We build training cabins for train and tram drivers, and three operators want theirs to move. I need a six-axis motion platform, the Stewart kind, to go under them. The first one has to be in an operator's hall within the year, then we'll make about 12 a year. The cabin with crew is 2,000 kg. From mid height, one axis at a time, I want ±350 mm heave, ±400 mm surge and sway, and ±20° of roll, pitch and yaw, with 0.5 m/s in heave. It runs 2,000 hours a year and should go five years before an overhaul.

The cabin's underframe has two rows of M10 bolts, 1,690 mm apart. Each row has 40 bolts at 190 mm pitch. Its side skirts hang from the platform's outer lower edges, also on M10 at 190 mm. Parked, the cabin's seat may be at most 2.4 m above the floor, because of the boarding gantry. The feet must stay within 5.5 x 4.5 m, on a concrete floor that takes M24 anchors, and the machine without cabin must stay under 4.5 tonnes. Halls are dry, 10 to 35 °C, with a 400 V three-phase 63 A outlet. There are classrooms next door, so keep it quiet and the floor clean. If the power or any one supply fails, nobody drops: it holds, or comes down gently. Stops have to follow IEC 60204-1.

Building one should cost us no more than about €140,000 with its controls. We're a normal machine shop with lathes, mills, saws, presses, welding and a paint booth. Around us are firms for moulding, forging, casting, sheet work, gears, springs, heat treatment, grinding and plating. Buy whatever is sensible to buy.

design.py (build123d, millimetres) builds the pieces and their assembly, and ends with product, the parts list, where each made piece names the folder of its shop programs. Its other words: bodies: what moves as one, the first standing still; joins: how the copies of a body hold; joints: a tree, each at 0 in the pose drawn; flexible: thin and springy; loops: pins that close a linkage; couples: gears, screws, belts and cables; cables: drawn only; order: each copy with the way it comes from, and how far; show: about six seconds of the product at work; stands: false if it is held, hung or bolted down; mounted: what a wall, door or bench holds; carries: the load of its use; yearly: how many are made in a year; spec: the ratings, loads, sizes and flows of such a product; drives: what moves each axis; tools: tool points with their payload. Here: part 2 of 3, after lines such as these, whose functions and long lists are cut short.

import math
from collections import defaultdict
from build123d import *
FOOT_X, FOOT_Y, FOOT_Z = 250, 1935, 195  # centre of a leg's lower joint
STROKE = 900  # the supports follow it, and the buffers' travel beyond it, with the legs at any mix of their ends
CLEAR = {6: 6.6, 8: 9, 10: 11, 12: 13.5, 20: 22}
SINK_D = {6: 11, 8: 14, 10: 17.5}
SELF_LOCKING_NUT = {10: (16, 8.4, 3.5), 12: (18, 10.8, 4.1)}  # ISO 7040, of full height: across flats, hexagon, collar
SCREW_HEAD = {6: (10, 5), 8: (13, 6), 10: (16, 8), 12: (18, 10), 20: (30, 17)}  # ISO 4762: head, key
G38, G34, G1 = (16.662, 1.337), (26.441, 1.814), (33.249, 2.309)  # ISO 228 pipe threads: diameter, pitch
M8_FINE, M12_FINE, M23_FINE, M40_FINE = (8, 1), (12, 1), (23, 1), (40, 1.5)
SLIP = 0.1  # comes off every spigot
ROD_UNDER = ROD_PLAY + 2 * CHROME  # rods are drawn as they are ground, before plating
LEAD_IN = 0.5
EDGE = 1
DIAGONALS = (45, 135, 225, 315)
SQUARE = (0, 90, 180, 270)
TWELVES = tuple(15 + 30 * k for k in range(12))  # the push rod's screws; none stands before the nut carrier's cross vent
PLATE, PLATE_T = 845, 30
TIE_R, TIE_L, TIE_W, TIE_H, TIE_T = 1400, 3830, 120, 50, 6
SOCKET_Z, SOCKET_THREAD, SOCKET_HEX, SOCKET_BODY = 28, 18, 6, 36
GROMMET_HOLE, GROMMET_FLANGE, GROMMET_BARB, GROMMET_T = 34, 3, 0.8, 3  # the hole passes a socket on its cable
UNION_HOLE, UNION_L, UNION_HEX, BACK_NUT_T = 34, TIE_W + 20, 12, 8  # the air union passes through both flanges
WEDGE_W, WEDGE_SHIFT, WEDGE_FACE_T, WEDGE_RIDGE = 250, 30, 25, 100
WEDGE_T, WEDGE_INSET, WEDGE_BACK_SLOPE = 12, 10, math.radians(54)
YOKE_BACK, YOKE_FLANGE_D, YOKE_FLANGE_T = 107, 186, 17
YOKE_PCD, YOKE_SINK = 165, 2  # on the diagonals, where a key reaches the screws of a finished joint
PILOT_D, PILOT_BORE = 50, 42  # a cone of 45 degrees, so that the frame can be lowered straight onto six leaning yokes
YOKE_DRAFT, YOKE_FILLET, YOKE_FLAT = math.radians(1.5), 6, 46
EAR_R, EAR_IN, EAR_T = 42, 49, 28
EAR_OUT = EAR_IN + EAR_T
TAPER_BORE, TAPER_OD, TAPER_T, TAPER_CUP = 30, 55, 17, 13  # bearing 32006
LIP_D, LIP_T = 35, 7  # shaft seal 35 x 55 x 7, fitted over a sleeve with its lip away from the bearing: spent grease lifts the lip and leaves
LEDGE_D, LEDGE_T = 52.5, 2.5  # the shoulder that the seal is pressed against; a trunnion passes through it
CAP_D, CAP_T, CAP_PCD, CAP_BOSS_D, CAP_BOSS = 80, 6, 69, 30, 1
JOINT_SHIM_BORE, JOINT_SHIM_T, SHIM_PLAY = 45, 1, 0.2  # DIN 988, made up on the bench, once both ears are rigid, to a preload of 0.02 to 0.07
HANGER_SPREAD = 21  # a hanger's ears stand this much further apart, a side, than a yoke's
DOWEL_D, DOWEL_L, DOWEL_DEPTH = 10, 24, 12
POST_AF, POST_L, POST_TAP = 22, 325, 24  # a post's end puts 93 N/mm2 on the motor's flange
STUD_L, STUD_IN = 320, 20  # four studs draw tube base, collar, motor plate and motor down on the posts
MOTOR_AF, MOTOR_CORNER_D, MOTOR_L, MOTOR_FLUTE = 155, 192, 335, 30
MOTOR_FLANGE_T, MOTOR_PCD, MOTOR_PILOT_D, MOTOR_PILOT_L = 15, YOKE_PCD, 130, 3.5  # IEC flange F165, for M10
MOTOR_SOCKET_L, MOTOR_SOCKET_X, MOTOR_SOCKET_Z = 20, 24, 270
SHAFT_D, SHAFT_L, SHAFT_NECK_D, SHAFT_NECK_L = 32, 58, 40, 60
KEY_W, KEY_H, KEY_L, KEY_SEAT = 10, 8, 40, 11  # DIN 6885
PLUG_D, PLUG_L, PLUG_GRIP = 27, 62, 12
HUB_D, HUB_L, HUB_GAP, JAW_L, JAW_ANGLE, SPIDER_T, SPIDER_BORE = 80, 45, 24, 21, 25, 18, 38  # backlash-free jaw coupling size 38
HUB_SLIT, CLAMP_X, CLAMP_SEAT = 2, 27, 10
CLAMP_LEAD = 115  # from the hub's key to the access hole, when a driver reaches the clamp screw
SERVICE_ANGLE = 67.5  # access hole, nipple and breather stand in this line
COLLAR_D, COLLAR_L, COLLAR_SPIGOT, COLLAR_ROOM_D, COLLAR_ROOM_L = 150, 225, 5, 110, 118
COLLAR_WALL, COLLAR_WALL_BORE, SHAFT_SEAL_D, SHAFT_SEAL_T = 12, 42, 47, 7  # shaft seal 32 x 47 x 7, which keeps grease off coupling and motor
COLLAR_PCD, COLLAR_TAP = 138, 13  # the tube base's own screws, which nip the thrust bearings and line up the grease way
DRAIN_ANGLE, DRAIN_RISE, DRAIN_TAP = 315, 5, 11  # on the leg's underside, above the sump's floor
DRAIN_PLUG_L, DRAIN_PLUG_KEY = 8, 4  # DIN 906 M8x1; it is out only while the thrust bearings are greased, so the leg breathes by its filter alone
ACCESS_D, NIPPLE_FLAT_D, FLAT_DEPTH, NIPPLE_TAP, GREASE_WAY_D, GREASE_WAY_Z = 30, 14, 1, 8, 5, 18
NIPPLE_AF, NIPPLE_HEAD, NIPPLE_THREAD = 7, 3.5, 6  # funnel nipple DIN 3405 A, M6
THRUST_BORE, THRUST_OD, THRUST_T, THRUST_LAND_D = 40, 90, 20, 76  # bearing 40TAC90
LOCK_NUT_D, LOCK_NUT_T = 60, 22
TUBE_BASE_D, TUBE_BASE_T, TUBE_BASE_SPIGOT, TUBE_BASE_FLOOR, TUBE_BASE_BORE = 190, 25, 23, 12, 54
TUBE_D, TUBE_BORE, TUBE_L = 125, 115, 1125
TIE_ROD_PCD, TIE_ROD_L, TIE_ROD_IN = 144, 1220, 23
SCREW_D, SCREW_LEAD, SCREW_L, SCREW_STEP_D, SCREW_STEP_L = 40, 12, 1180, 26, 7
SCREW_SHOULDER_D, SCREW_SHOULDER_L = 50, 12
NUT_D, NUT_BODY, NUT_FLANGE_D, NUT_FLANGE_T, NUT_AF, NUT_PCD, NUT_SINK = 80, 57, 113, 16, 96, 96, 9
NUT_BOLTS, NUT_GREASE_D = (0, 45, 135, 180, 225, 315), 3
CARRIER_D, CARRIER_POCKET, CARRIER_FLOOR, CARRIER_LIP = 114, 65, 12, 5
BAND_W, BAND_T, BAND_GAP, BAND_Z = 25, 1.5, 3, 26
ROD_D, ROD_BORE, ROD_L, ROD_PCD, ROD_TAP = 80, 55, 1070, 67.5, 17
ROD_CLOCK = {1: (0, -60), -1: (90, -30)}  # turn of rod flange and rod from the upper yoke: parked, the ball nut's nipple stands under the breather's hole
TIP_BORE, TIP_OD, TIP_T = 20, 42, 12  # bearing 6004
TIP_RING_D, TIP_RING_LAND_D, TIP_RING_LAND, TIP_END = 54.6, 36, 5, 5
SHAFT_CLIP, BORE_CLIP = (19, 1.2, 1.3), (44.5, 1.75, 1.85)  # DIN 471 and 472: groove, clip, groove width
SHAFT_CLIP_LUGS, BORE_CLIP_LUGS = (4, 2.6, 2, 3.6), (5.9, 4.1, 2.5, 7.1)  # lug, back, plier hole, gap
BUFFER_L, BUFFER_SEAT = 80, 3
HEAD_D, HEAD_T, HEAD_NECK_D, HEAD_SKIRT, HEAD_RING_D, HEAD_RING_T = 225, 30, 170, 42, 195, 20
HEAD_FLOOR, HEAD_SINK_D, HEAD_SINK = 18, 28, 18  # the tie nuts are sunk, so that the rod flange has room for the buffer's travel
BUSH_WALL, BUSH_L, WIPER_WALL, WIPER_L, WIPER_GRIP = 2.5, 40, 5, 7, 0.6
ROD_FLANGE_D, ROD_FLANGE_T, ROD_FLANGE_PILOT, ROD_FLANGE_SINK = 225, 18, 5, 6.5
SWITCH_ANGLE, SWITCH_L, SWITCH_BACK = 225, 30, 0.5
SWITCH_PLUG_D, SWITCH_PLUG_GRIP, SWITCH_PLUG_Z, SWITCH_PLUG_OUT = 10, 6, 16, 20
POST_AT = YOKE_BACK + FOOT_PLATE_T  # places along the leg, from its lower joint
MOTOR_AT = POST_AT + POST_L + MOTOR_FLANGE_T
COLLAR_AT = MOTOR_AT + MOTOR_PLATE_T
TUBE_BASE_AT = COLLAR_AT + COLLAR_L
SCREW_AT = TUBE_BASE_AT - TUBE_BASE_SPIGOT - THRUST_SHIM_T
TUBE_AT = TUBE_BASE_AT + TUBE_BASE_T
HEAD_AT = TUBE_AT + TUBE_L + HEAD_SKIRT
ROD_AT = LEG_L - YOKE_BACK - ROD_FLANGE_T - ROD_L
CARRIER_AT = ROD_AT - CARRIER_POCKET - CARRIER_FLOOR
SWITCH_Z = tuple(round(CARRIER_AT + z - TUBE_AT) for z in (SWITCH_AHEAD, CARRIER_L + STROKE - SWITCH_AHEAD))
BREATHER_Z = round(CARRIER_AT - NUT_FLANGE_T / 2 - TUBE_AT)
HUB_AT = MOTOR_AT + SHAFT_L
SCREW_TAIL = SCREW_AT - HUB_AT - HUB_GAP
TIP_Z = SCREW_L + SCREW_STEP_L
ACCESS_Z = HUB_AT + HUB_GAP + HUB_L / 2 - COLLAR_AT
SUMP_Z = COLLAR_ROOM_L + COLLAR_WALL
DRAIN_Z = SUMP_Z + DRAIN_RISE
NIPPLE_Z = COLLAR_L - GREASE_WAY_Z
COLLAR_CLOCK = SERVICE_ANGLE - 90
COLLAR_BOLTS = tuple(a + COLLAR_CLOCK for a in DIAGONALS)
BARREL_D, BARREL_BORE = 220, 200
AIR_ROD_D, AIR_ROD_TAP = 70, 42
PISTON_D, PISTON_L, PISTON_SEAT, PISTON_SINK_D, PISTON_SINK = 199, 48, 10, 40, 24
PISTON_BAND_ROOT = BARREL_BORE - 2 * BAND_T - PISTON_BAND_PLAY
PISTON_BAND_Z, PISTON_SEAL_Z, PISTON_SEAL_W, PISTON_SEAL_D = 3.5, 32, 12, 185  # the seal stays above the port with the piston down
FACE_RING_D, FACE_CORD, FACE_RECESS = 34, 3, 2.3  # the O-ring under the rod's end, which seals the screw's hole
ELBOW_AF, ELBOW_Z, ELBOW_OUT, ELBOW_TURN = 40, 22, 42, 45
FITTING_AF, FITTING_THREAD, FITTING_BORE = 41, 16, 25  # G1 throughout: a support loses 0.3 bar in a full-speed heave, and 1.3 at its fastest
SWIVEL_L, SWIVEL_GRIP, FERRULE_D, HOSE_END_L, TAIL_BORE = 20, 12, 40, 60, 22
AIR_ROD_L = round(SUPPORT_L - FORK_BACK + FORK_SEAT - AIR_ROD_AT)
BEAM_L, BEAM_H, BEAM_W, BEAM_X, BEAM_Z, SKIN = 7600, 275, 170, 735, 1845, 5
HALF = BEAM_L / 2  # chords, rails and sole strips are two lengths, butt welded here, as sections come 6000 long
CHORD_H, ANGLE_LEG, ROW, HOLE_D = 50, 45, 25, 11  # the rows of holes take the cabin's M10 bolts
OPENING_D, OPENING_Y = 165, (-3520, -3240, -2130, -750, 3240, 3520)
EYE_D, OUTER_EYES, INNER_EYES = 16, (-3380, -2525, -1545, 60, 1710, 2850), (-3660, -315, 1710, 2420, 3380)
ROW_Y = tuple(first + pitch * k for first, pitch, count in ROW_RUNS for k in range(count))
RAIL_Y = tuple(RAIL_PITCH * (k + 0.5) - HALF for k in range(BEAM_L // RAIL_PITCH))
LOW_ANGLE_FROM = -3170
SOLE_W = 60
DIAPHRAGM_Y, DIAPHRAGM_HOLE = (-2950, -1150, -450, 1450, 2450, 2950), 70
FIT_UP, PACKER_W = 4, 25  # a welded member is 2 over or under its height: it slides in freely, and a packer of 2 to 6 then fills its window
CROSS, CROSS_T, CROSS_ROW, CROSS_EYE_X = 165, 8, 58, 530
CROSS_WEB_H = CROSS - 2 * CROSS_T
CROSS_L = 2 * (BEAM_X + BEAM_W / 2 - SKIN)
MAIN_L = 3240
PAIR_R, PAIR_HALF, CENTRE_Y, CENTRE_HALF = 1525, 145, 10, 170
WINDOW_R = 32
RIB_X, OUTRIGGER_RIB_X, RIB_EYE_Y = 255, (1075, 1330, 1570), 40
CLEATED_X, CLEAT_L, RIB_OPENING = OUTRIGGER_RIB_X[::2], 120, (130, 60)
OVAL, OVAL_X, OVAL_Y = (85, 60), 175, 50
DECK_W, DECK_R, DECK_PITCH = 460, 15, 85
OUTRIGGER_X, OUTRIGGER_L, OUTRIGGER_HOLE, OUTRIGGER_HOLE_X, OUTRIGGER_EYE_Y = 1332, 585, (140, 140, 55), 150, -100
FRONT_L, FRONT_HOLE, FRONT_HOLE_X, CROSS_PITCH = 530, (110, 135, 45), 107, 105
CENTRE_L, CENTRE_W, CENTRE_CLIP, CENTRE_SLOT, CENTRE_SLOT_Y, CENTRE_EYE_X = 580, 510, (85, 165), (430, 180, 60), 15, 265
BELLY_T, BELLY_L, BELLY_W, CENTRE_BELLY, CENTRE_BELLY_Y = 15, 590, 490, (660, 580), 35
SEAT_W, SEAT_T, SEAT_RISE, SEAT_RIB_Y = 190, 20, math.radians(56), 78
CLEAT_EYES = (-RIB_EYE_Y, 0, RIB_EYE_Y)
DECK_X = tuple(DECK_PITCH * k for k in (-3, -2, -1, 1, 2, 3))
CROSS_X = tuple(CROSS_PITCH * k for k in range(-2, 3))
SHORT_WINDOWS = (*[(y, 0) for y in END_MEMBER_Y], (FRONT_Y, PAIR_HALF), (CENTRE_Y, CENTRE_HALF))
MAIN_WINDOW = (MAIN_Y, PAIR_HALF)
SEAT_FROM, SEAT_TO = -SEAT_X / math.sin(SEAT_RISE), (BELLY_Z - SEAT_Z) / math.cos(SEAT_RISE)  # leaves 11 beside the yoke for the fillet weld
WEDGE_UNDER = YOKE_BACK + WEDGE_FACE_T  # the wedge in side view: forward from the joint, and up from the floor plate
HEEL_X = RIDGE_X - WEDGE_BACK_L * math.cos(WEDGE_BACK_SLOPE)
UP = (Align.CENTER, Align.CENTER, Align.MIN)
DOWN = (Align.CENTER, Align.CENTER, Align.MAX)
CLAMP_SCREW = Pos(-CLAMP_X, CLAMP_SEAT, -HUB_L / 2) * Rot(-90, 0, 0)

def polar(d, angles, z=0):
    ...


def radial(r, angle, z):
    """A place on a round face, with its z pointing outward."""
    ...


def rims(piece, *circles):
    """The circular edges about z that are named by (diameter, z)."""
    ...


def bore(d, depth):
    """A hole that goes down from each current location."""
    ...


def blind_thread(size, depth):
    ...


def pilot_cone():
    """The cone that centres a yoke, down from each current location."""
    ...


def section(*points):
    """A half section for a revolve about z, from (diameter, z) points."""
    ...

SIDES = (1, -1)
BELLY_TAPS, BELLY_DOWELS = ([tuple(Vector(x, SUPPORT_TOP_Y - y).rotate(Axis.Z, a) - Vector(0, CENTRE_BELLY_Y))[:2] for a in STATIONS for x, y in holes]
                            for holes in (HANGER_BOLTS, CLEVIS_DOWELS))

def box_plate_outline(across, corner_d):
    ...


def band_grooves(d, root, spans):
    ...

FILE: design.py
def make_piston():
    seat = PISTON_L - PISTON_SEAT
    with BuildPart() as piston:
        revolve(section((PISTON_SINK_D, 0), (PISTON_D, 0),
                        *band_grooves(PISTON_D, PISTON_BAND_ROOT, [(PISTON_BAND_Z, BAND_W)]), *band_grooves(PISTON_D, PISTON_SEAL_D, [(PISTON_SEAL_Z, PISTON_SEAL_W)]),
                        (PISTON_D, PISTON_L), (AIR_ROD_D, PISTON_L), (AIR_ROD_D, seat), (FACE_RING_D, seat), (FACE_RING_D, seat - FACE_RECESS),
                        (CLEAR[20], seat - FACE_RECESS), (CLEAR[20], PISTON_SINK), (PISTON_SINK_D, PISTON_SINK)), Axis.Z)
        chamfer(rims(piston, (PISTON_D, 0), (PISTON_D, PISTON_L), (AIR_ROD_D, PISTON_L)), EDGE)
    return piston.part


def make_support_rod():
    with BuildPart() as rod:
        Cylinder((AIR_ROD_D - ROD_UNDER) / 2, AIR_ROD_L, align=UP)
        chamfer(rod.edges().filter_by(GeomType.CIRCLE), LEAD_IN)
        with Locations(Rot(180, 0, 0), Pos(0, 0, AIR_ROD_L)):
            blind_thread(20, AIR_ROD_TAP)
    return rod.part


# ======== Frame; flat pieces lie in the xy plane

def beam_web(windows, eyes):
    with BuildPart() as web:
        with BuildSketch():
            Rectangle(BEAM_L, BEAM_H, align=(Align.CENTER, Align.MIN))
            with Locations(*[(y, BEAM_H / 2) for y in OPENING_Y]):
                Circle(OPENING_D / 2, mode=Mode.SUBTRACT)
            with Locations(*[(y, BEAM_H / 2) for y in eyes]):
                Circle(EYE_D / 2, mode=Mode.SUBTRACT)
            with Locations(*[(y, z) for y in ROW_Y for z in (ROW, BEAM_H - ROW)]):
                Circle(HOLE_D / 2, mode=Mode.SUBTRACT)
            for y, half in windows:  # the cross members pass through these
                with Locations((y, CHORD_H + (CROSS + FIT_UP) / 2)):
                    RectangleRounded(2 * (half + WINDOW_R) + CROSS, CROSS + FIT_UP, WINDOW_R, mode=Mode.SUBTRACT)
        extrude(amount=SKIN)
    return web.part


def make_outer_web():
    return beam_web([MAIN_WINDOW], OUTER_EYES)


def make_inner_web():
    return beam_web([MAIN_WINDOW, *SHORT_WINDOWS], INNER_EYES)


def within(stations, start, end):
    return [y for y in stations if start + HOLE_D < y < end - HOLE_D]


CHORD_W = BEAM_W - 2 * SKIN
CHORD_EYES = [y + s * half + t * CROSS_ROW for y, half in (MAIN_WINDOW, *SHORT_WINDOWS) for s in SIDES[:1 + bool(half)] for t in SIDES]


def chord(start, end):
    with BuildPart() as channel:
        with BuildSketch(Plane.YZ.offset(start)):
            Rectangle(CHORD_W, CHORD_H, align=(Align.CENTER, Align.MIN))
            with Locations((0, SKIN)):
                Rectangle(CHORD_W - 2 * SKIN, CHORD_H, align=(Align.CENTER, Align.MIN), mode=Mode.SUBTRACT)
        extrude(amount=end - start)
        with Locations(*[Pos(y, CHORD_W / 2, CHORD_H - ROW) * Rot(-90, 0, 0) for y in within(ROW_Y, start, end)]):
            bore(HOLE_D, CHORD_W)
        with Locations(*[(y, 0, SKIN) for y in within(CHORD_EYES, start, end)]):
            bore(HOLE_D, SKIN)
    return channel.part


def make_front_chord():
    return chord(-HALF, 0)


def make_rear_chord():
    return chord(0, HALF)


def angle_rows(start, end, hand):
    """The holes in an angle's y leg and in its z leg: the web's row in one, the rail's in the other."""
    return [within(stations, start, end) for stations in (RAIL_Y, ROW_Y)[::hand]]


def angle_bar(start, end, in_y_leg, in_z_leg):
    with BuildPart() as angle:
        with BuildSketch(Plane.YZ.offset(start)):
            Polygon((0, 0), (ANGLE_LEG, 0), (ANGLE_LEG, SKIN), (SKIN, SKIN), (SKIN, ANGLE_LEG), (0, ANGLE_LEG), align=None)
        extrude(amount=end - start)
        with Locations(*[(y, ROW, SKIN) for y in in_y_leg], *[Pos(y, SKIN, ROW) * Rot(-90, 0, 0) for y in in_z_leg]):
            bore(HOLE_D, SKIN)
    return angle.part


def rail_angle(start, end, hand):
    return angle_bar(start, end, *angle_rows(start, end, hand))


def make_front_right_rail():
    return rail_angle(-HALF, 0, 1)


def make_front_left_rail():
    return rail_angle(-HALF, 0, -1)


def make_rear_right_rail():
    return rail_angle(0, HALF, 1)


def make_rear_left_rail():
    return rail_angle(0, HALF, -1)


def make_short_right_rail():
    return rail_angle(LOW_ANGLE_FROM, 0, 1)


def make_short_left_rail():
    return rail_angle(LOW_ANGLE_FROM, 0, -1)


def make_sole_strip():
    with BuildPart() as strip:
        Box(HALF, SOLE_W, SKIN, align=(Align.MIN, Align.CENTER, Align.MIN))
        with Locations(*[(y, 0, SKIN) for y in within(RAIL_Y, 0, HALF)]):
            bore(HOLE_D, SKIN)
    return strip.part


def make_beam_diaphragm():
    with BuildPart() as plate:
        Box(CHORD_W, BEAM_H - 2 * CHORD_H, SKIN, align=UP)
        Hole(DIAPHRAGM_HOLE / 2)
    return plate.part


def cross_rib(half):
    """Between the webs of a pair; its small holes meet the cleats'."""
    width = 2 * half - SKIN
    with BuildPart() as rib:
        with BuildSketch():
            Rectangle(width, CROSS_WEB_H - FIT_UP)
            with Locations((0, OVAL_Y - CROSS_WEB_H / 2)):
                SlotOverall(*RIB_OPENING, mode=Mode.SUBTRACT)
            with Locations(*[(s * (width / 2 - ROW), y) for s in SIDES for y in CLEAT_EYES]):
                Circle(HOLE_D / 2, mode=Mode.SUBTRACT)
        extrude(amount=SKIN)
    return rib.part


def make_pair_rib():
    return cross_rib(PAIR_HALF)


def make_centre_rib():
    return cross_rib(CENTRE_HALF)


def make_rib_cleat():
    return angle_bar(-CLEAT_L / 2, CLEAT_L / 2, CLEAT_EYES, CLEAT_EYES)


def make_packer():
    with BuildPart() as packer:
        Box(CROSS, PACKER_W, FIT_UP, align=UP)
    return packer.part


def cross_flange(length, holes):
    with BuildPart() as flange:
        Box(length, CROSS, CROSS_T, align=UP)
        with Locations(*holes):
            Hole(HOLE_D / 2)
    return flange.part


CROSS_EYES = [(s * CROSS_EYE_X, t * CROSS_ROW) for s in SIDES for t in SIDES]


def make_end_flange():
    return cross_flange(CROSS_L, CROSS_EYES)


def make_pair_flange():
    return cross_flange(CROSS_L, [*CROSS_EYES, *[(x, t * CROSS_ROW) for x in CROSS_X for t in SIDES]])


def make_main_flange():
    return cross_flange(MAIN_L, [*CROSS_EYES, *[(s * OUTRIGGER_X + x, t * CROSS_ROW) for s in SIDES for x in DECK_X for t in SIDES]])


def cross_web(length, ribs=(), ovals=()):
    with BuildPart() as web:
        with BuildSketch():
            Rectangle(length, CROSS_WEB_H)
            for x in ribs:
                with Locations(*[(s * (x + SKIN / 2 + ROW), y) for s in SIDES for y in CLEAT_EYES]):
                    Circle(HOLE_D / 2, mode=Mode.SUBTRACT)
            for x in ovals:
                with Locations((x, OVAL_Y - CROSS_WEB_H / 2)):
                    SlotOverall(*OVAL, mode=Mode.SUBTRACT)
        extrude(amount=SKIN)
    return web.part


def make_end_web():
    return cross_web(CROSS_L)


def make_centre_web():
    return cross_web(CROSS_L, [RIB_X])


def make_front_web():
    return cross_web(CROSS_L, [RIB_X], [OVAL_X, -OVAL_X])


def make_main_web():
    return cross_web(MAIN_L, CLEATED_X)


def deck(length, opening, opening_x, stations, eyes):
    with BuildPart() as plate:
        with BuildSketch():
            RectangleRounded(length, DECK_W, DECK_R)
            with Locations((opening_x, 0), (-opening_x, 0)):
                RectangleRounded(*opening, mode=Mode.SUBTRACT)
            with Locations(*[(x, t * (PAIR_HALF + CROSS_ROW)) for x in stations for t in SIDES],
                           *[(s * stations[-1], t * (PAIR_HALF - CROSS_ROW)) for s in SIDES for t in SIDES], *eyes):
                Circle(HOLE_D / 2, mode=Mode.SUBTRACT)
        extrude(amount=SKIN)
    return plate.part


def make_outrigger_deck():
    return deck(OUTRIGGER_L, OUTRIGGER_HOLE, OUTRIGGER_HOLE_X, DECK_X, [(0, OUTRIGGER_EYE_Y)])


def make_front_deck():
    return deck(FRONT_L, FRONT_HOLE, FRONT_HOLE_X, CROSS_X, [])


def make_centre_deck():
    with BuildPart() as plate:
        with BuildSketch():
            x, y = CENTRE_L / 2, CENTRE_W / 2
            Polygon((x - CENTRE_CLIP[0], -y), (x, CENTRE_CLIP[1] - y), (x, y), (-x, y), (-x, CENTRE_CLIP[1] - y), (CENTRE_CLIP[0] - x, -y), align=None)
            with Locations((0, CENTRE_SLOT_Y)):
                RectangleRounded(*CENTRE_SLOT, mode=Mode.SUBTRACT)
            with Locations(*[(x, CENTRE_HALF + CROSS_ROW) for x in CROSS_X], *[(x, -CENTRE_HALF - CROSS_ROW) for x in CROSS_X[1:-1]],
                           *[(x, CROSS_ROW - CENTRE_HALF) for x in CROSS_X[::2]], *[(s * CENTRE_EYE_X, y) for s in SIDES for y in (0, CENTRE_HALF - CROSS_ROW)]):
                Circle(HOLE_D / 2, mode=Mode.SUBTRACT)
        extrude(amount=SKIN)
    return plate.part


def belly_plate(length, width):
    with BuildPart() as plate:
        with BuildSketch():
            RectangleRounded(length, width, DECK_R)
        extrude(amount=BELLY_T)
    return plate.part


def make_leg_belly():
    return belly_plate(BELLY_L, BELLY_W)


def make_centre_belly():
    plain = belly_plate(*CENTRE_BELLY)
    with BuildPart() as plate:
        add(plain)
        with Locations(*BELLY_TAPS):  # for the hangers
            Hole(12 / 2)
        with Locations(*BELLY_DOWELS):
            Hole(DOWEL_D / 2)
    return plate.part


def make_seat_plate():
    """One flank of the vee that carries a pair of upper yokes; its face is z = 0."""
    with BuildPart() as seat:
        with BuildSketch(Plane.YZ):
            Polygon((SEAT_FROM, 0), (SEAT_FROM + SEAT_T / math.tan(SEAT_RISE), -SEAT_T), (SEAT_TO - SEAT_T * math.tan(SEAT_RISE), -SEAT_T), (SEAT_TO, 0), align=None)
        extrude(amount=SEAT_W / 2, both=True)
        Hole(PILOT_BORE / 2)
        pilot_cone()
        with Locations(*polar(YOKE_PCD, DIAGONALS)):
            Hole(10 / 2)
    return seat.part


def make_seat_rib():
    half = (SEAT_TO - SEAT_FROM) * math.sin(SEAT_RISE) - SEAT_T / math.cos(SEAT_RISE)
    with BuildPart() as rib:
        with BuildSketch():
            Polygon((-half, 0), (0, -half / math.tan(SEAT_RISE)), (half, 0), align=None)
        extrude(amount=WEDGE_T)
    return rib.part


# ======== Bought parts, drawn simply

def ring(d, inner, length):
    with BuildPart() as part:
        revolve(section((inner, 0), (d, 0), (d, length), (inner, length)), Axis.Z)
    return part.part


def chamfered_ring(d, inner, length):
    plain = ring(d, inner, length)
    with BuildPart() as part:
        add(plain)
        chamfer(part.edges().filter_by(GeomType.CIRCLE), LEAD_IN)
    return part.part


def hexagon(across, z):
    with BuildSketch(Plane.XY.offset(z)) as outline:
        RegularPolygon(across / 2, 6, major_radius=False)
    return outline.sketch


def make_screw(size, length):
    head, key = SCREW_HEAD[size]
    with BuildPart() as screw:
        Cylinder(head / 2, size, align=UP)
        Cylinder(size / 2, length, align=DOWN)
        extrude(hexagon(key, size), -0.55 * size, mode=Mode.SUBTRACT)
    return screw.part


def threaded_rod(size, length):
    with BuildPart() as rod:
        Cylinder(size / 2, length, align=DOWN)
    return rod.part


def self_locking_nut(size):
    across, height, collar = SELF_LOCKING_NUT[size]
    with BuildPart() as nut:
        extrude(hexagon(across, 0), height)
        with Locations((0, 0, height)):  # the nylon insert's collar
            Cone(0.47 * across, 0.4 * across, collar, align=UP)
        Hole(size / 2)
    return nut.part


def make_dowel():
    with BuildPart() as dowel:
        Cylinder(DOWEL_D / 2, DOWEL_L, align=UP)
        chamfer(dowel.edges().filter_by(GeomType.CIRCLE), EDGE)
    return dowel.part


def make_taper_cup():
    with BuildPart() as cup:
        revolve(section((45, 0), (TAPER_OD, 0), (TAPER_OD, -TAPER_CUP), (52, -TAPER_CUP)), Axis.Z)
    return cup.part


def make_taper_cone():
    """Inner ring, with its rollers and cage as one cone."""
    with BuildPart() as cone:
        revolve(section((TAPER_BORE, -TAPER_T), (41, -TAPER_T), (41, -14), (51.9, -14), (51.9, -TAPER_CUP), (45.7, -1.5), (36, -1.5), (36, 0), (TAPER_BORE, 0)), Axis.Z)
        chamfer(rims(cone, (TAPER_BORE, -TAPER_T)), LEAD_IN)
    return cone.part


def lip_seal(shaft, d, length):
    with BuildPart() as seal:
        revolve(section((shaft, 0), (d, 0), (d, length), (d - 4, length), (d - 4, 2), (shaft + 5, 2), (shaft + 5, length - 1), (shaft, length - 1)), Axis.Z)
    return seal.part


def rod_wiper(rod):
    """As it is sold: both lips stand inside the rod that they press on."""
    lip, case = rod - 2 * WIPER_GRIP, rod + 2 * WIPER_WALL
    with BuildPart() as wiper:
        revolve(section((lip, 0), (case, 0), (case, WIPER_L), (lip, WIPER_L), (rod + 1, WIPER_L / 2)), Axis.Z)
    return wiper.part


def make_servo_motor():
    """Case with stator, holding brake and multiturn encoder, bare to the air; the flange's face is z = 0."""
    with BuildPart() as motor:
        extrude(box_plate_outline(MOTOR_AF, MOTOR_CORNER_D), -MOTOR_L)
        with BuildSketch(Plane.XY.offset(-MOTOR_FLANGE_T)):  # the flutes behind the flange's holes
            with PolarLocations(MOTOR_PCD / 2 + MOTOR_FLUTE / 2, 4, DIAGONALS[0]):
                SlotCenterToCenter(MOTOR_FLUTE, MOTOR_FLUTE)
        extrude(amount=-MOTOR_L, mode=Mode.SUBTRACT)
        with Locations(*polar(MOTOR_PCD, DIAGONALS)):
            Hole(CLEAR[10] / 2)
        Cylinder((MOTOR_PILOT_D - SLIP) / 2, MOTOR_PILOT_L, align=UP)
        with Locations(*[Pos(s * MOTOR_SOCKET_X, -MOTOR_AF / 2, -MOTOR_SOCKET_Z) * Rot(90, 0, 0) for s in SIDES]):
            Cylinder(M23_FINE[0] / 2, MOTOR_SOCKET_L, align=UP)
        with Locations((0, 0, MOTOR_PILOT_L)):
            bore(SHAFT_NECK_D + 0.1, SHAFT_NECK_L + MOTOR_PILOT_L + 0.1)
    return motor.part


def key_outline(z):
    """A parallel key, or its seat in a shaft, seen from +x."""
    with BuildSketch(Plane.YZ.offset(KEY_SEAT)) as outline:
        with Locations((0, z)):
            SlotOverall(KEY_L, KEY_W, rotation=90)
    return outline.sketch


def make_motor_shaft():
    with BuildPart() as shaft:
        Cylinder(SHAFT_D / 2, SHAFT_L, align=UP)
        Cylinder(SHAFT_NECK_D / 2, SHAFT_NECK_L, align=DOWN)
        extrude(key_outline(SHAFT_L - HUB_L / 2), KEY_H, mode=Mode.SUBTRACT)
    return shaft.part


def make_key():
    with BuildPart() as key:
        extrude(key_outline(0), KEY_H)
    return key.part


def sectors(z, count, first, width):
    with BuildSketch(Plane.XY.offset(z)) as outline:
        for k in range(count):
            middle = first + 360 * k / count
            Polygon((0, 0), *[p[:2] for p in polar(2 * HUB_D, (middle - width / 2, middle + width / 2))], align=None)
        Circle(HUB_D / 2, mode=Mode.INTERSECT)
    return outline.sketch


def make_coupling_hub():
    """Slit opposite its key, and drawn shut on the shaft by a screw across the slit."""
    with BuildPart() as hub:
        Cylinder(HUB_D / 2, HUB_L, align=DOWN)
        with BuildSketch():
            add(sectors(0, 4, 45, JAW_ANGLE))
            Circle(SPIDER_BORE / 2 + 4, mode=Mode.SUBTRACT)
        extrude(amount=JAW_L)
        bore(SHAFT_D, HUB_L)
        Box(KEY_SEAT + KEY_H + 0.3, KEY_W, HUB_L, align=(Align.MIN, Align.CENTER, Align.MAX), mode=Mode.SUBTRACT)
        Box(HUB_D, HUB_SLIT, HUB_L, align=(Align.MAX, Align.CENTER, Align.MAX), mode=Mode.SUBTRACT)
        with Locations(CLAMP_SCREW):
            Cylinder(SINK_D[8] / 2, HUB_D, align=UP, mode=Mode.SUBTRACT)
            bore(CLEAR[8], CLAMP_SEAT)
            bore(8, HUB_D)
    return hub.part


def make_coupling_spider():
    with BuildPart() as spider:
        with BuildSketch():
            add(sectors(0, 8, 22.5, 45 - JAW_ANGLE))
            Circle(SPIDER_BORE / 2 + 3.5)
            Circle(SPIDER_BORE / 2, mode=Mode.SUBTRACT)
        extrude(amount=SPIDER_T / 2, both=True)
        with Locations(*polar(HUB_D - 20, [22.5 + 45 * k for k in range(8)])):  # studs that space it from the hubs
            Cylinder(3, HUB_GAP)
    return spider.part


def make_ball_screw():
    """The shoulder that bears on the thrust bearings is z = 0."""
    groove, _, width = SHAFT_CLIP
    nut_end, clip = -2 * THRUST_T - LOCK_NUT_T - 4, TIP_Z + TIP_T
    with BuildPart() as screw:
        revolve(section((0, -SCREW_TAIL), (SHAFT_D, -SCREW_TAIL), (SHAFT_D, nut_end), (THRUST_BORE, nut_end), (THRUST_BORE, 0),
                        (SCREW_SHOULDER_D, 0), (SCREW_SHOULDER_D, SCREW_SHOULDER_L), (SCREW_D, SCREW_SHOULDER_L), (SCREW_D, SCREW_L),
                        (SCREW_STEP_D, SCREW_L), (SCREW_STEP_D, TIP_Z), (TIP_BORE, TIP_Z), *band_grooves(TIP_BORE, groove, [(clip, width)]),
                        (TIP_BORE, clip + TIP_END), (0, clip + TIP_END)), Axis.Z)
        chamfer(rims(screw, (SHAFT_D, -SCREW_TAIL), (THRUST_BORE, nut_end), (SCREW_D, SCREW_L), (TIP_BORE, clip + TIP_END)), EDGE)
        extrude(key_outline(HUB_L / 2 - SCREW_TAIL), KEY_H, mode=Mode.SUBTRACT)
    return screw.part


def make_ball_nut():
    """The flange's face that bears on the carrier is z = 0."""
    with BuildPart() as nut:
        with BuildSketch():
            Circle(NUT_FLANGE_D / 2)
            Rectangle(NUT_FLANGE_D, NUT_AF, mode=Mode.INTERSECT)
        extrude(amount=-NUT_FLANGE_T)
        with Locations(*[Pos(p) * Rot(180, 0, 0) for p in polar(NUT_PCD, NUT_BOLTS, -NUT_FLANGE_T)]):
            bore(CLEAR[8], NUT_FLANGE_T)
            bore(SINK_D[8], NUT_SINK)
        Cylinder((NUT_D - SLIP) / 2, NUT_BODY, align=UP)
        chamfer(rims(nut, (NUT_D - SLIP, NUT_BODY)), EDGE)
        Hole(SCREW_D / 2 + 0.1)
        with Locations(radial(NUT_AF / 2, 90, -NUT_FLANGE_T / 2)):  # grease way to the balls
            bore(6, NIPPLE_TAP)
            bore(NUT_GREASE_D, NUT_AF / 2)
    return nut.part


def make_thrust_outer_ring():
    with BuildPart() as outer:
        revolve(section((72, 0), (THRUST_OD, 0), (THRUST_OD, THRUST_T), (72, THRUST_T), (72, 16), (75, 10), (72, 4)), Axis.Z)
        chamfer(rims(outer, (THRUST_OD, 0), (THRUST_OD, THRUST_T)), EDGE)
    return outer.part


def make_thrust_inner_ring():
    """With its balls and cage as one ridge."""
    with BuildPart() as inner:
        revolve(section((THRUST_BORE, 0), (58, 0), (58, 4), (71.9, 4), (74.9, 10), (71.9, 16), (58, 16), (58, THRUST_T), (THRUST_BORE, THRUST_T)), Axis.Z)
    return inner.part


def make_lock_nut():
    with BuildPart() as nut:
        Cylinder(LOCK_NUT_D / 2, LOCK_NUT_T, align=DOWN)
        Hole(M40_FINE[0] / 2)
        with PolarLocations(LOCK_NUT_D / 2, 4):
            Box(5, 6, LOCK_NUT_T, align=DOWN, mode=Mode.SUBTRACT)
    return nut.part


def wear_band(bore_d, play):
    """A split guide ring, with a gap between its ends."""
    with BuildPart() as band:
        with BuildSketch():
            Circle((bore_d - play) / 2)
            Circle((bore_d - play) / 2 - BAND_T, mode=Mode.SUBTRACT)
            Rectangle(bore_d, BAND_GAP, align=(Align.MIN, Align.CENTER), mode=Mode.SUBTRACT)
        extrude(amount=BAND_W)
    return band.part


def make_shaft_circlip():
    """As fitted: it sits on the groove's floor, and thins towards its lugs."""
    (groove, thick, _), (lug, back, eye, gap) = SHAFT_CLIP, SHAFT_CLIP_LUGS
    inner, across = groove / 2, (gap + lug) / 2
    down = math.sqrt((inner + lug - eye) ** 2 - across**2)
    with BuildPart() as clip:
        with BuildSketch() as flat:
            with Locations((0, 0.2 * back)):
                Circle(inner + 0.8 * back)
            with Locations(*[(s * across, -0.6 * inner) for s in SIDES]):
                Rectangle(lug, inner + lug, align=(Align.CENTER, Align.MAX))
            Circle(inner + lug, mode=Mode.INTERSECT)
            Circle(inner, mode=Mode.SUBTRACT)
            Rectangle(gap, inner + 2 * lug, align=(Align.CENTER, Align.MAX), mode=Mode.SUBTRACT)
            fillet(flat.vertices(), 0.15 * back)
            with Locations(*[(s * across, -down) for s in SIDES]):
                Circle(eye / 2, mode=Mode.SUBTRACT)  # for the pliers
        extrude(amount=thick)
    return clip.part

def make_bore_circlip():
    """As fitted: it presses on the groove's floor, and thins towards its lugs."""
    (groove, thick, _), (lug, back, eye, gap) = BORE_CLIP, BORE_CLIP_LUGS
    outer = groove / 2
    reach, across = outer - lug + eye, gap / 2 + eye
    turn = math.asin(across / reach)
    with BuildPart() as clip:
        with BuildSketch() as flat:
            Circle(outer + back)
            with Locations((0, -0.2 * back)):
                Circle(outer - 0.8 * back, mode=Mode.SUBTRACT)
            with Locations(Rot(0, 0, math.degrees(turn)) * Pos(-gap / 4, -outer)):
                Rectangle(2 * eye + gap / 2, 2 * lug)
            mirror(about=Plane.YZ)
            Circle(outer, mode=Mode.INTERSECT)
            Rectangle(gap, 2 * outer, align=(Align.CENTER, Align.MAX), mode=Mode.SUBTRACT)
            fillet(flat.vertices(), 0.2 * back)
            with Locations(*[(s * across, -reach * math.cos(turn)) for s in SIDES]):
                Circle(eye / 2, mode=Mode.SUBTRACT)  # for the pliers
        extrude(amount=thick)
    return clip.part


def make_grease_nipple():
    """Its funnel takes the gun's pointed nozzle."""
    with BuildPart() as nipple:
        Cylinder(6 / 2, NIPPLE_THREAD, align=DOWN)
        extrude(hexagon(NIPPLE_AF, 0), NIPPLE_HEAD)
        with Locations((0, 0, NIPPLE_HEAD)):
            Cone(1, 2.8, 1.5, align=DOWN, mode=Mode.SUBTRACT)
    return nipple.part


def o_ring(d, cord):
    with BuildPart() as part:
        Torus((d - cord) / 2, cord / 2)
    return part.part


def make_piston_seal():
    """A u-cup as it is sold: its outer lip stands beyond the bore that it presses on."""
    with BuildPart() as seal:
        revolve(section((PISTON_SEAL_D, 0), (PISTON_SEAL_D + 4, 0), (PISTON_SEAL_D + 7.5, 5), (BARREL_BORE - 3, 0), (BARREL_BORE + 2, 0), (BARREL_BORE + 2, 2),
                        (PISTON_D, PISTON_SEAL_W - 1), (PISTON_SEAL_D, PISTON_SEAL_W - 1)), Axis.Z)
    return seal.part


def grommet(ways):
    """Slit, so that it goes round made-up leads; pushed into the tie's inner flange barb first, it grips them."""
    with BuildPart() as part:
        flange, barb = GROMMET_HOLE + 2 * GROMMET_FLANGE, GROMMET_HOLE + 2 * GROMMET_BARB
        revolve(section((0, -GROMMET_T), (flange, -GROMMET_T), (flange, 0), (GROMMET_HOLE, 0), (GROMMET_HOLE, TIE_T), (barb, TIE_T),
                        (GROMMET_HOLE - 2 * EDGE, TIE_T + GROMMET_T), (0, TIE_T + GROMMET_T)), Axis.Z)
        for d, x, y in ways:
            with Locations((x, y)):
                Hole(d / 2)
    return part.part


def make_earth_stud():
    with BuildPart() as stud:
        Cylinder(8 / 2, SOCKET_THREAD, align=DOWN)
        extrude(hexagon(13, 0), SOCKET_HEX)
    return stud.part


def make_access_plug():
    with BuildPart() as plug:
        revolve(section((0, -10), (ACCESS_D, -10), (ACCESS_D, 0), (ACCESS_D + 4, 0), (ACCESS_D + 3, 1.5), (0, 1.5)), Axis.Z)
    return plug.part


def make_drain_plug():
    with BuildPart() as plug:
        Cylinder(M8_FINE[0] / 2, DRAIN_PLUG_L, align=DOWN)
        extrude(hexagon(DRAIN_PLUG_KEY, 0), -DRAIN_PLUG_L / 2, mode=Mode.SUBTRACT)
    return plug.part


def breather(thread, length, across, height):
    with BuildPart() as vent:
        Cylinder(thread[0] / 2, length, align=DOWN)
        extrude(hexagon(across, 0), height / 2)
        Cylinder(0.45 * across, height, align=UP)
        bore(0.7 * thread[0], length)
    return vent.part


def make_limit_switch():
    """Set by its thread, and locked on the tube by its own nut."""
    with BuildPart() as switch:
        Cylinder(M8_FINE[0] / 2, SWITCH_L, align=UP)
        extrude(hexagon(13, (TUBE_D - TUBE_BORE) / 2 - SWITCH_BACK), 4)
    return switch.part


def make_switch_plug():
    """Angled: the lead leaves along x."""
    with BuildPart() as plug:
        Cylinder(SWITCH_PLUG_D / 2, SWITCH_PLUG_Z + SWITCH_PLUG_D / 2, align=UP)
        with Locations(radial(0, 0, SWITCH_PLUG_Z)):
            Cylinder(SWITCH_PLUG_D / 2 - 1, SWITCH_PLUG_OUT, align=UP)
        with Locations(Rot(180, 0, 0)):
            bore(M8_FINE[0], SWITCH_PLUG_GRIP)
    return plug.part


def make_motor_plug():
    with BuildPart() as plug:
        revolve(section((M23_FINE[0], 0), (PLUG_D, 0), (PLUG_D, 22), (PLUG_D - 3, 22), (PLUG_D - 3, PLUG_L - 10), (PLUG_D - 7, PLUG_L), (0, PLUG_L),
                        (0, PLUG_GRIP), (M23_FINE[0], PLUG_GRIP)), Axis.Z)
    return plug.part


def socket(thread, across, body_d, hollow, hollow_l):
    """Screwed in from inside the tie; its thread stands out for the supply's plug."""
    with BuildPart() as part:
        Cylinder(thread[0] / 2, SOCKET_THREAD, align=DOWN)
        extrude(hexagon(across, 0), SOCKET_HEX)
        Cylinder(body_d / 2, SOCKET_BODY, align=UP)
        with Locations(Pos(0, 0, -SOCKET_THREAD) * Rot(180, 0, 0)):
            bore(hollow, hollow_l)
    return part.part


def make_hose_elbow():
    with BuildPart() as elbow:
        Box(ELBOW_AF, ELBOW_AF, 2 * ELBOW_Z, align=UP)
        Cylinder(G1[0] / 2, FITTING_THREAD, align=DOWN)
        with Locations(radial(0, 0, ELBOW_Z)):
            Cylinder(G1[0] / 2, ELBOW_OUT, align=UP)
        with Locations((0, 0, ELBOW_Z + FITTING_BORE / 2 + 1)):
            bore(FITTING_BORE + 1, ELBOW_Z + FITTING_BORE + FITTING_THREAD)
        with Locations(radial(ELBOW_OUT, 0, ELBOW_Z)):
            bore(FITTING_BORE, ELBOW_OUT)
    return elbow.part


def make_air_union():
    """A G1 thread on each side of a hexagon, whose lower face is z = 0; the upper thread takes the hose's swivel nut."""
    with BuildPart() as union:
        Cylinder(G1[0] / 2, UNION_L, align=DOWN)
        Cylinder(G1[0] / 2, UNION_HEX + FITTING_THREAD, align=UP)
        extrude(hexagon(FITTING_AF, 0), UNION_HEX)
        Hole(FITTING_BORE / 2)
    return union.part


def make_back_nut():
    with BuildPart() as nut:
        extrude(hexagon(FITTING_AF, 0), BACK_NUT_T)
        Hole(G1[0] / 2)
    return nut.part


def make_hose_end():
    """Swivel nut, tail and crimped ferrule; the nut's mouth is z = 0."""
    with BuildPart() as end:
        extrude(hexagon(FITTING_AF, 0), SWIVEL_L)
        Cylinder(FERRULE_D / 2, HOSE_END_L, align=UP)
        Hole(TAIL_BORE / 2)
        with Locations(Rot(180, 0, 0)):
            bore(G1[0], SWIVEL_GRIP)
    return end.part


# ======== Where each copy stands, what it moves with, what holds it, and when it goes in

PLACES, BODIES, JOINS = defaultdict(list), defaultdict(list), []
JOINTS, LOOPS, COUPLES, DRIVES, CABLES, FLOWS, TOP_RAILS = [], [], [], [], [], [], []
X, Y, Z = Vector(1, 0, 0), Vector(0, 1, 0), Vector(0, 0, 1)
FLIP = Rot(180, 0, 0)


def frame_at(origin, x_dir, z_dir):
    return Plane(origin=origin, x_dir=x_dir, z_dir=z_dir).location


def point(at, *p):
    return (at * Pos(*p)).position


def way(at, v=Z):
    return point(at, v) - at.position


def xyz(v):
    return [round(c, 6) for c in v]


def put(piece, at, body):
    PLACES[piece].append(at)
    name = f"{piece}-{len(PLACES[piece])}"
    BODIES[body].append(name)
    return name


def step(copies, direction=None, travel=None):
    names = [copies] if isinstance(copies, str) else list(copies)
    return {"put": names} if direction is None else {"put": names, "from": xyz(direction), "travel": travel}


def group(name, steps, direction=None, travel=None):
    return [{"group": name, "steps": steps}, step(f"@{name}", direction, travel)]


def join(how, one, *others):
    JOINS.extend([one, other, how] for other in others)


def screws(size, length, at, points, body, travel=None):
    """A ring of cap screws whose shanks point down at's z."""
    return step([put(f"Screw M{size}x{length}", at * Pos(p), body) for p in points], way(at), travel or length + 2)


def from_aside(ring_of_screws, sides, travel=85):
    """Where something stands over a ring of screws, each is brought in from its own side, and then down into its hole."""
    lift = Vector(ring_of_screws["from"]) * ring_of_screws["travel"]
    return [{"put": [name], "path": [xyz(lift), xyz(side * travel)]} for name, side in zip(ring_of_screws["put"], sides)]


def ear(seat, holder, body, pivot, cross):
    """Seal, taper roller bearing, shims, cap and nipple of one ear; seat is its outer face."""
    seal = put("Joint seal", seat * Pos(0, 0, LEDGE_T + LIP_T - EAR_T) * FLIP, body)
    cone = put("Joint bearing cone", seat * Pos(0, 0, -JOINT_SHIM_T), cross)
    cup = put("Joint bearing cup", seat * Pos(0, 0, -JOINT_SHIM_T), body)
    join("press", holder, seal, cup)
    join("press", pivot, cone)
    out = way(seat)
    return [step(seal, out, 80), step([cone, cup], out, 75), step(put("Joint shim", seat * Pos(0, 0, -JOINT_SHIM_T), body), out, 65),
            step(put("Bearing cap", seat, body), out, 60), screws(6, 16, seat, polar(CAP_PCD, DIAGONALS, CAP_T), body, 65),
            step(put("Grease nipple", seat * Pos(0, 0, CAP_T + CAP_BOSS), body), out, 60)]


def seats(at, spread=0):
    """The outer faces of the two ears whose pivot is at's x."""
    return [at * Pos(s * (EAR_OUT + spread), 0, 0) * Rot(0, s * 90, 0) for s in SIDES]


def ears(at, holders, body, pivot, cross, spread=0):
    return [s for seat, holder in zip(seats(at, spread), holders) for s in ear(seat, holder, body, pivot, cross)]


def cross_of(fixed, moving, cross, piece="Trunnion"):
    """The trunnion lies along fixed's x, and the pin that is pressed through it along moving's x."""
    pivot = put(piece, frame_at(fixed.position, way(moving, X), way(fixed, X)), cross)
    pin = put("Cross pin", moving * Rot(0, 90, 0), cross)
    join("press", pivot, pin)  # on the bench, before any bearing goes in; a sleeve through the far ear backs the trunnion
    return pivot, pin


def yoke_screws(at, body, length=30):
    holes = polar(YOKE_PCD, DIAGONALS, YOKE_FLANGE_T - YOKE_SINK - YOKE_BACK)
    sides = [way(at, Y) * math.copysign(1, y) for _, y, _ in holes]
    if body == "base":  # none comes up from under the floor plate
        sides = [Vector(v.X, v.Y, max(v.Z, 0)).normalized() for v in sides]
    return from_aside(screws(10, length, at, holes, body, length + YOKE_FILLET), sides, 140)


def hinge(name, on, moves, at, axis, reach=None):
    JOINTS.append({"name": name, "type": "hinge", "on": on, "moves": moves, "at": xyz(at), "axis": xyz(axis), **({"range": reach} if reach else {})})


def close_loop(cross, hung, spread=0):
    """A trunnion runs in the frame's two bearings."""
    LOOPS.extend({"between": [cross, "frame"], "at": xyz(point(seat, 0, 0, -JOINT_SHIM_T - TAPER_T / 2)), "axis": xyz(way(hung, X))} for seat in seats(hung, spread))


THROUGH = 2 * (EAR_OUT + HANGER_SPREAD)  # a pivot's way in through an ear


def leg_joint(name, fixed, body, moving, leg_body):
    """A universal joint that is built and shimmed on the bench, and then set on the leg's end by its moving yoke."""
    cross = f"{name} cross"
    holder, yoke = put("Yoke", fixed, body), put("Yoke", moving, leg_body)
    pivot, pin = cross_of(fixed, moving, cross)
    return group(f"{name} joint", [step(holder), step(pivot, way(fixed, X), THROUGH), step(yoke, -way(moving), 100), step(pin, way(moving, X), THROUGH),
                                   *ears(fixed, [holder] * 2, body, pivot, cross), *ears(moving, [yoke] * 2, leg_body, pin, cross)], way(moving), 20)


def wedge(plate, axis, side):
    """Fillet welded to the floor plate; axis is the leg's frame at its lower joint."""
    across, forward = way(axis, X), way(axis, X).cross(Z)
    middle = axis.position + across * (side * WEDGE_SHIFT) - Z * (FOOT_Z - PLATE_T)
    inset = WEDGE_W / 2 - WEDGE_INSET
    cheeks = [put("Wedge cheek", frame_at(middle + across * shift, forward, -across), "base") for shift in (inset, WEDGE_T - inset)]
    slope = forward * math.cos(WEDGE_BACK_SLOPE) + Z * math.sin(WEDGE_BACK_SLOPE)
    back = put("Wedge back", frame_at(middle + forward * HEEL_X, slope, across), "base")
    face = put("Wedge face", axis * (Pos(0, 0, -YOKE_BACK) if side > 0 else Pos(0, 0, -WEDGE_UNDER) * Rot(0, 180, 0)), "base")
    join("weld", plate, *cheeks, back, face)
    join("weld", back, *cheeks, face)
    join("weld", face, *cheeks)
    return [step(cheeks, Z, 50), step(back, -forward, 50), step(face, way(axis), 50)]


def clamp_screw(hub, at, shaft, body):
    """The hub drives by friction; its key only backs that up for the brake."""
    join("clamp", hub, shaft)
    return screws(8, 30, at * CLAMP_SCREW, [(0, 0, 0)], body, 100)


def electric_cylinder(n, side, at, top, hung):
    """One leg with both its joints, built aside; at is its lower joint, top its upper one, and hung that joint's yoke on the frame."""
    leg, spindle, rod = f"leg {n}", f"screw {n}", f"rod {n}"
    up = way(at)

    def on(t):
        return at * Pos(0, 0, t)

    flange_turn, turned = (frame_at(at.position, way(top, X), up) * Rot(0, 0, a) for a in ROD_CLOCK[side])
    carriage, rod_end = turned * Pos(0, 0, CARRIER_AT), flange_turn * Pos(0, 0, ROD_AT + ROD_L)
    push_rod = put("Push rod", turned * Pos(0, 0, ROD_AT), rod)
    carrier = put("Nut carrier", carriage, rod)
    band = put("Carrier wear band", carriage * Pos(0, 0, BAND_Z), rod)
    join("snap", carrier, band)  # a split ring, sprung over the land into its groove
    steps = [step(push_rod), *group(f"carrier {n}", [step(carrier), step(band, -up, BAND_Z + BAND_W + 5)], -up, 20),
             screws(6, 25, carriage * Pos(0, 0, CARRIER_POCKET) * FLIP, polar(ROD_PCD, TWELVES), rod, CARRIER_POCKET + 30)]

    key_turn = Rot(0, 0, SERVICE_ANGLE + CLAMP_LEAD)
    keyed = on(SCREW_AT) * key_turn
    screw, nut = put("Ball screw", keyed, spindle), put("Ball nut", carriage, rod)
    tip = on(SCREW_AT + TIP_Z)
    tip_bearing, tip_ring = put("Tip bearing", tip, spindle), put("Tip ring", tip, spindle)
    join("press", tip_bearing, tip_ring, screw)
    bore_clip, shaft_clip = (put(piece, tip * Pos(0, 0, TIP_T), spindle) for piece in ("Bore circlip", "Shaft circlip"))
    join("snap", bore_clip, tip_ring)
    join("snap", shaft_clip, screw)
    tip_steps = [step(tip_ring), step(tip_bearing, up, 25), step(bore_clip, up, 10)]
    steps += group(f"ball screw {n}", [step([screw, nut]), *group(f"tip {n}", tip_steps, up, 30), step(shaft_clip, up, 10)], -up, SCREW_L)
    steps += [screws(8, 20, carriage * Pos(0, 0, NUT_SINK - NUT_FLANGE_T) * FLIP, polar(NUT_PCD, NUT_BOLTS), rod, 40),
              step(put("Grease nipple", carriage * radial(NUT_AF / 2, 90, -NUT_FLANGE_T / 2), rod), way(carriage, Y), 20)]

    base = put("Tube base", on(TUBE_BASE_AT), leg)
    low_buffer = put("Lower buffer", on(TUBE_BASE_AT + TUBE_BASE_FLOOR), leg)
    join("glue", base, low_buffer)
    steps += group(f"tube base {n}", [step(base), step(low_buffer, up, 30)], -up, 280)
    steps.append(step(put("Thrust shim", on(SCREW_AT), leg), -up, SCREW_TAIL + 5))
    for k in (1, 2):
        inner, outer = put("Thrust bearing inner ring", on(SCREW_AT - k * THRUST_T), spindle), put("Thrust bearing outer ring", on(SCREW_AT - k * THRUST_T), leg)
        join("press", screw, inner)  # a tight push fit, which the lock nut clamps
        steps.append(step([inner, outer], -up, SCREW_TAIL + 5))
    housing = on(COLLAR_AT) * Rot(0, 0, COLLAR_CLOCK)
    collar, seal = put("Collar", housing, leg), put("Collar seal", housing * Pos(0, 0, SUMP_Z - SHAFT_SEAL_T), leg)
    join("press", collar, seal)
    steps += [step(put("Lock nut", on(SCREW_AT - 2 * THRUST_T), spindle), -up, SCREW_TAIL),
              *group(f"collar {n}", [step(collar), step(seal, up, COLLAR_L - COLLAR_ROOM_L)], -up, COLLAR_L + 10),
              screws(6, 35, on(TUBE_AT), polar(COLLAR_PCD, COLLAR_BOLTS), leg),
              {"put": [put("Key", keyed * Pos(0, 0, HUB_L / 2 - SCREW_TAIL), spindle)], "path": [xyz(way(keyed, X) * 15), xyz(up * -130)]}]
    hub_at = on(HUB_AT + HUB_GAP) * key_turn * FLIP
    screw_hub, spider = put("Coupling hub", hub_at, spindle), put("Coupling spider", on(HUB_AT + HUB_GAP / 2) * key_turn, spindle)
    join("press", screw_hub, spider)
    steps += [step(screw_hub, -up, 130), clamp_screw(screw_hub, hub_at, screw, spindle), step(spider, -up, 80), step(put("Motor plate", on(MOTOR_AT), leg), -up, 20)]

    hub_at = on(HUB_AT) * key_turn * Rot(0, 0, 45)
    motor, shaft, motor_hub = put("Servo motor", on(MOTOR_AT), leg), put("Motor shaft", hub_at * Pos(0, 0, -SHAFT_L), spindle), put("Coupling hub", hub_at, spindle)
    steps += group(f"motor {n}", [step([motor, shaft]), step(put("Key", hub_at * Pos(0, 0, -HUB_L / 2), spindle), way(hub_at, X), 15),
                                 step(motor_hub, up, 60), clamp_screw(motor_hub, hub_at, shaft, spindle)], -up, 100)
    corners = [at * Pos(p) for p in polar(MOTOR_PCD, DIAGONALS)]
    steps += [step([put("Post", c * Pos(0, 0, POST_AT), leg) for c in corners], -up, POST_L),
              step([put("Motor stud", c * Pos(0, 0, POST_AT + POST_L - STUD_IN + STUD_L), leg) for c in corners], up, STUD_L),
              step([put("Stud nut", c * Pos(0, 0, TUBE_AT), leg) for c in corners], up, 30), step(put("Foot plate", on(YOKE_BACK), leg), -up, 20),
              *leg_joint(f"foot {n}", at * Rot(0, 0, 90), "base", at * FLIP, leg), *yoke_screws(at * FLIP, leg, 55)]

    tube, head = put("Leg tube", on(TUBE_AT), leg), put("Leg head", on(HEAD_AT), leg)
    top_buffer, bush = put("Upper buffer", on(HEAD_AT - HEAD_FLOOR - BUFFER_L), leg), put("Leg bush", on(HEAD_AT - HEAD_FLOOR), leg)
    wiper = put("Leg wiper", on(HEAD_AT + HEAD_T - WIPER_L), leg)
    join("glue", head, top_buffer)
    join("press", head, bush, wiper)
    steps += [step(tube, up, ROD_AT + ROD_L - TUBE_AT + 10),
              step([put("Tie rod", on(TUBE_AT - TIE_ROD_IN + TIE_ROD_L) * Pos(p), leg) for p in polar(TIE_ROD_PCD, SQUARE)], up, TIE_ROD_IN + 5),
              *group(f"head {n}", [step(head), step(bush, -up, 90), step(wiper, up, 15), step(top_buffer, -up, 60)], up, BUFFER_L + 100),
              step([put("Tie nut", on(HEAD_AT + HEAD_T - HEAD_SINK) * Pos(p), leg) for p in polar(TIE_ROD_PCD, SQUARE)], up, 30),
              step(put("Rod flange", rod_end, rod), up, 15), screws(6, 25, rod_end, polar(ROD_PCD, TWELVES, ROD_FLANGE_T - ROD_FLANGE_SINK), rod),
              *leg_joint(f"head {n}", hung, "frame", top, rod), *yoke_screws(top, rod)]

    switches = [at * radial(TUBE_BORE / 2 + SWITCH_BACK, SWITCH_ANGLE, TUBE_AT + z) for z in SWITCH_Z]
    switch_plugs = [s * Pos(0, 0, SWITCH_L - SWITCH_PLUG_GRIP) for s in switches]
    plugs = [at * Pos(s * MOTOR_SOCKET_X, PLUG_GRIP - MOTOR_AF / 2 - MOTOR_SOCKET_L, MOTOR_AT - MOTOR_SOCKET_Z) * Rot(90, 0, 0) for s in SIDES]
    vent = at * radial(TUBE_D / 2, SERVICE_ANGLE, TUBE_AT + BREATHER_Z)
    access = put("Access plug", housing * radial(COLLAR_D / 2, 90, ACCESS_Z), leg)
    join("press", collar, access)
    drain = housing * radial(COLLAR_D / 2 - LEAD_IN, DRAIN_ANGLE, DRAIN_Z)
    steps += [step([put("Limit switch", s, leg) for s in switches], way(switches[0]), 10), step([put("Switch plug", p, leg) for p in switch_plugs], way(switches[0]), 10),
              step([put("Leg breather", vent, leg), access, put("Grease nipple", housing * radial(COLLAR_D / 2 - FLAT_DEPTH, 90, NIPPLE_Z), leg)], way(vent), 15),
              step(put("Drain plug", drain, leg), way(drain), 15),
              step([put(piece, p, leg) for piece, p in zip(("Power plug", "Encoder plug"), plugs)], way(plugs[0]), 30)]

    JOINTS.append({"name": leg, "type": "turn-slide", "on": leg, "moves": rod, "at": xyz(point(at, 0, 0, HEAD_AT)), "axis": xyz(up), "range": [0, STROKE]})
    hinge(spindle, leg, spindle, point(at, 0, 0, SCREW_AT), up)
    COUPLES.append({"follows": spindle, "drive": f"{leg}.slide", "ratio": -360 / SCREW_LEAD, "between": [screw, nut], "unit": True})  # the rod's own turn adds 0.03 a degree, which the controller takes off
    DRIVES.append({"joint": f"{leg}.slide", "by": [motor, shaft], "rated": round(THRUST_PER_NM * MOTOR_RATED), "peak": round(THRUST_PER_NM * MOTOR_PEAK),
                   "speed": MOTOR_RPM * SCREW_LEAD // 60, "brake": True})
    return [*group(leg, steps, up, 120), *yoke_screws(at * Rot(0, 0, 90), "base")], plugs, switch_plugs
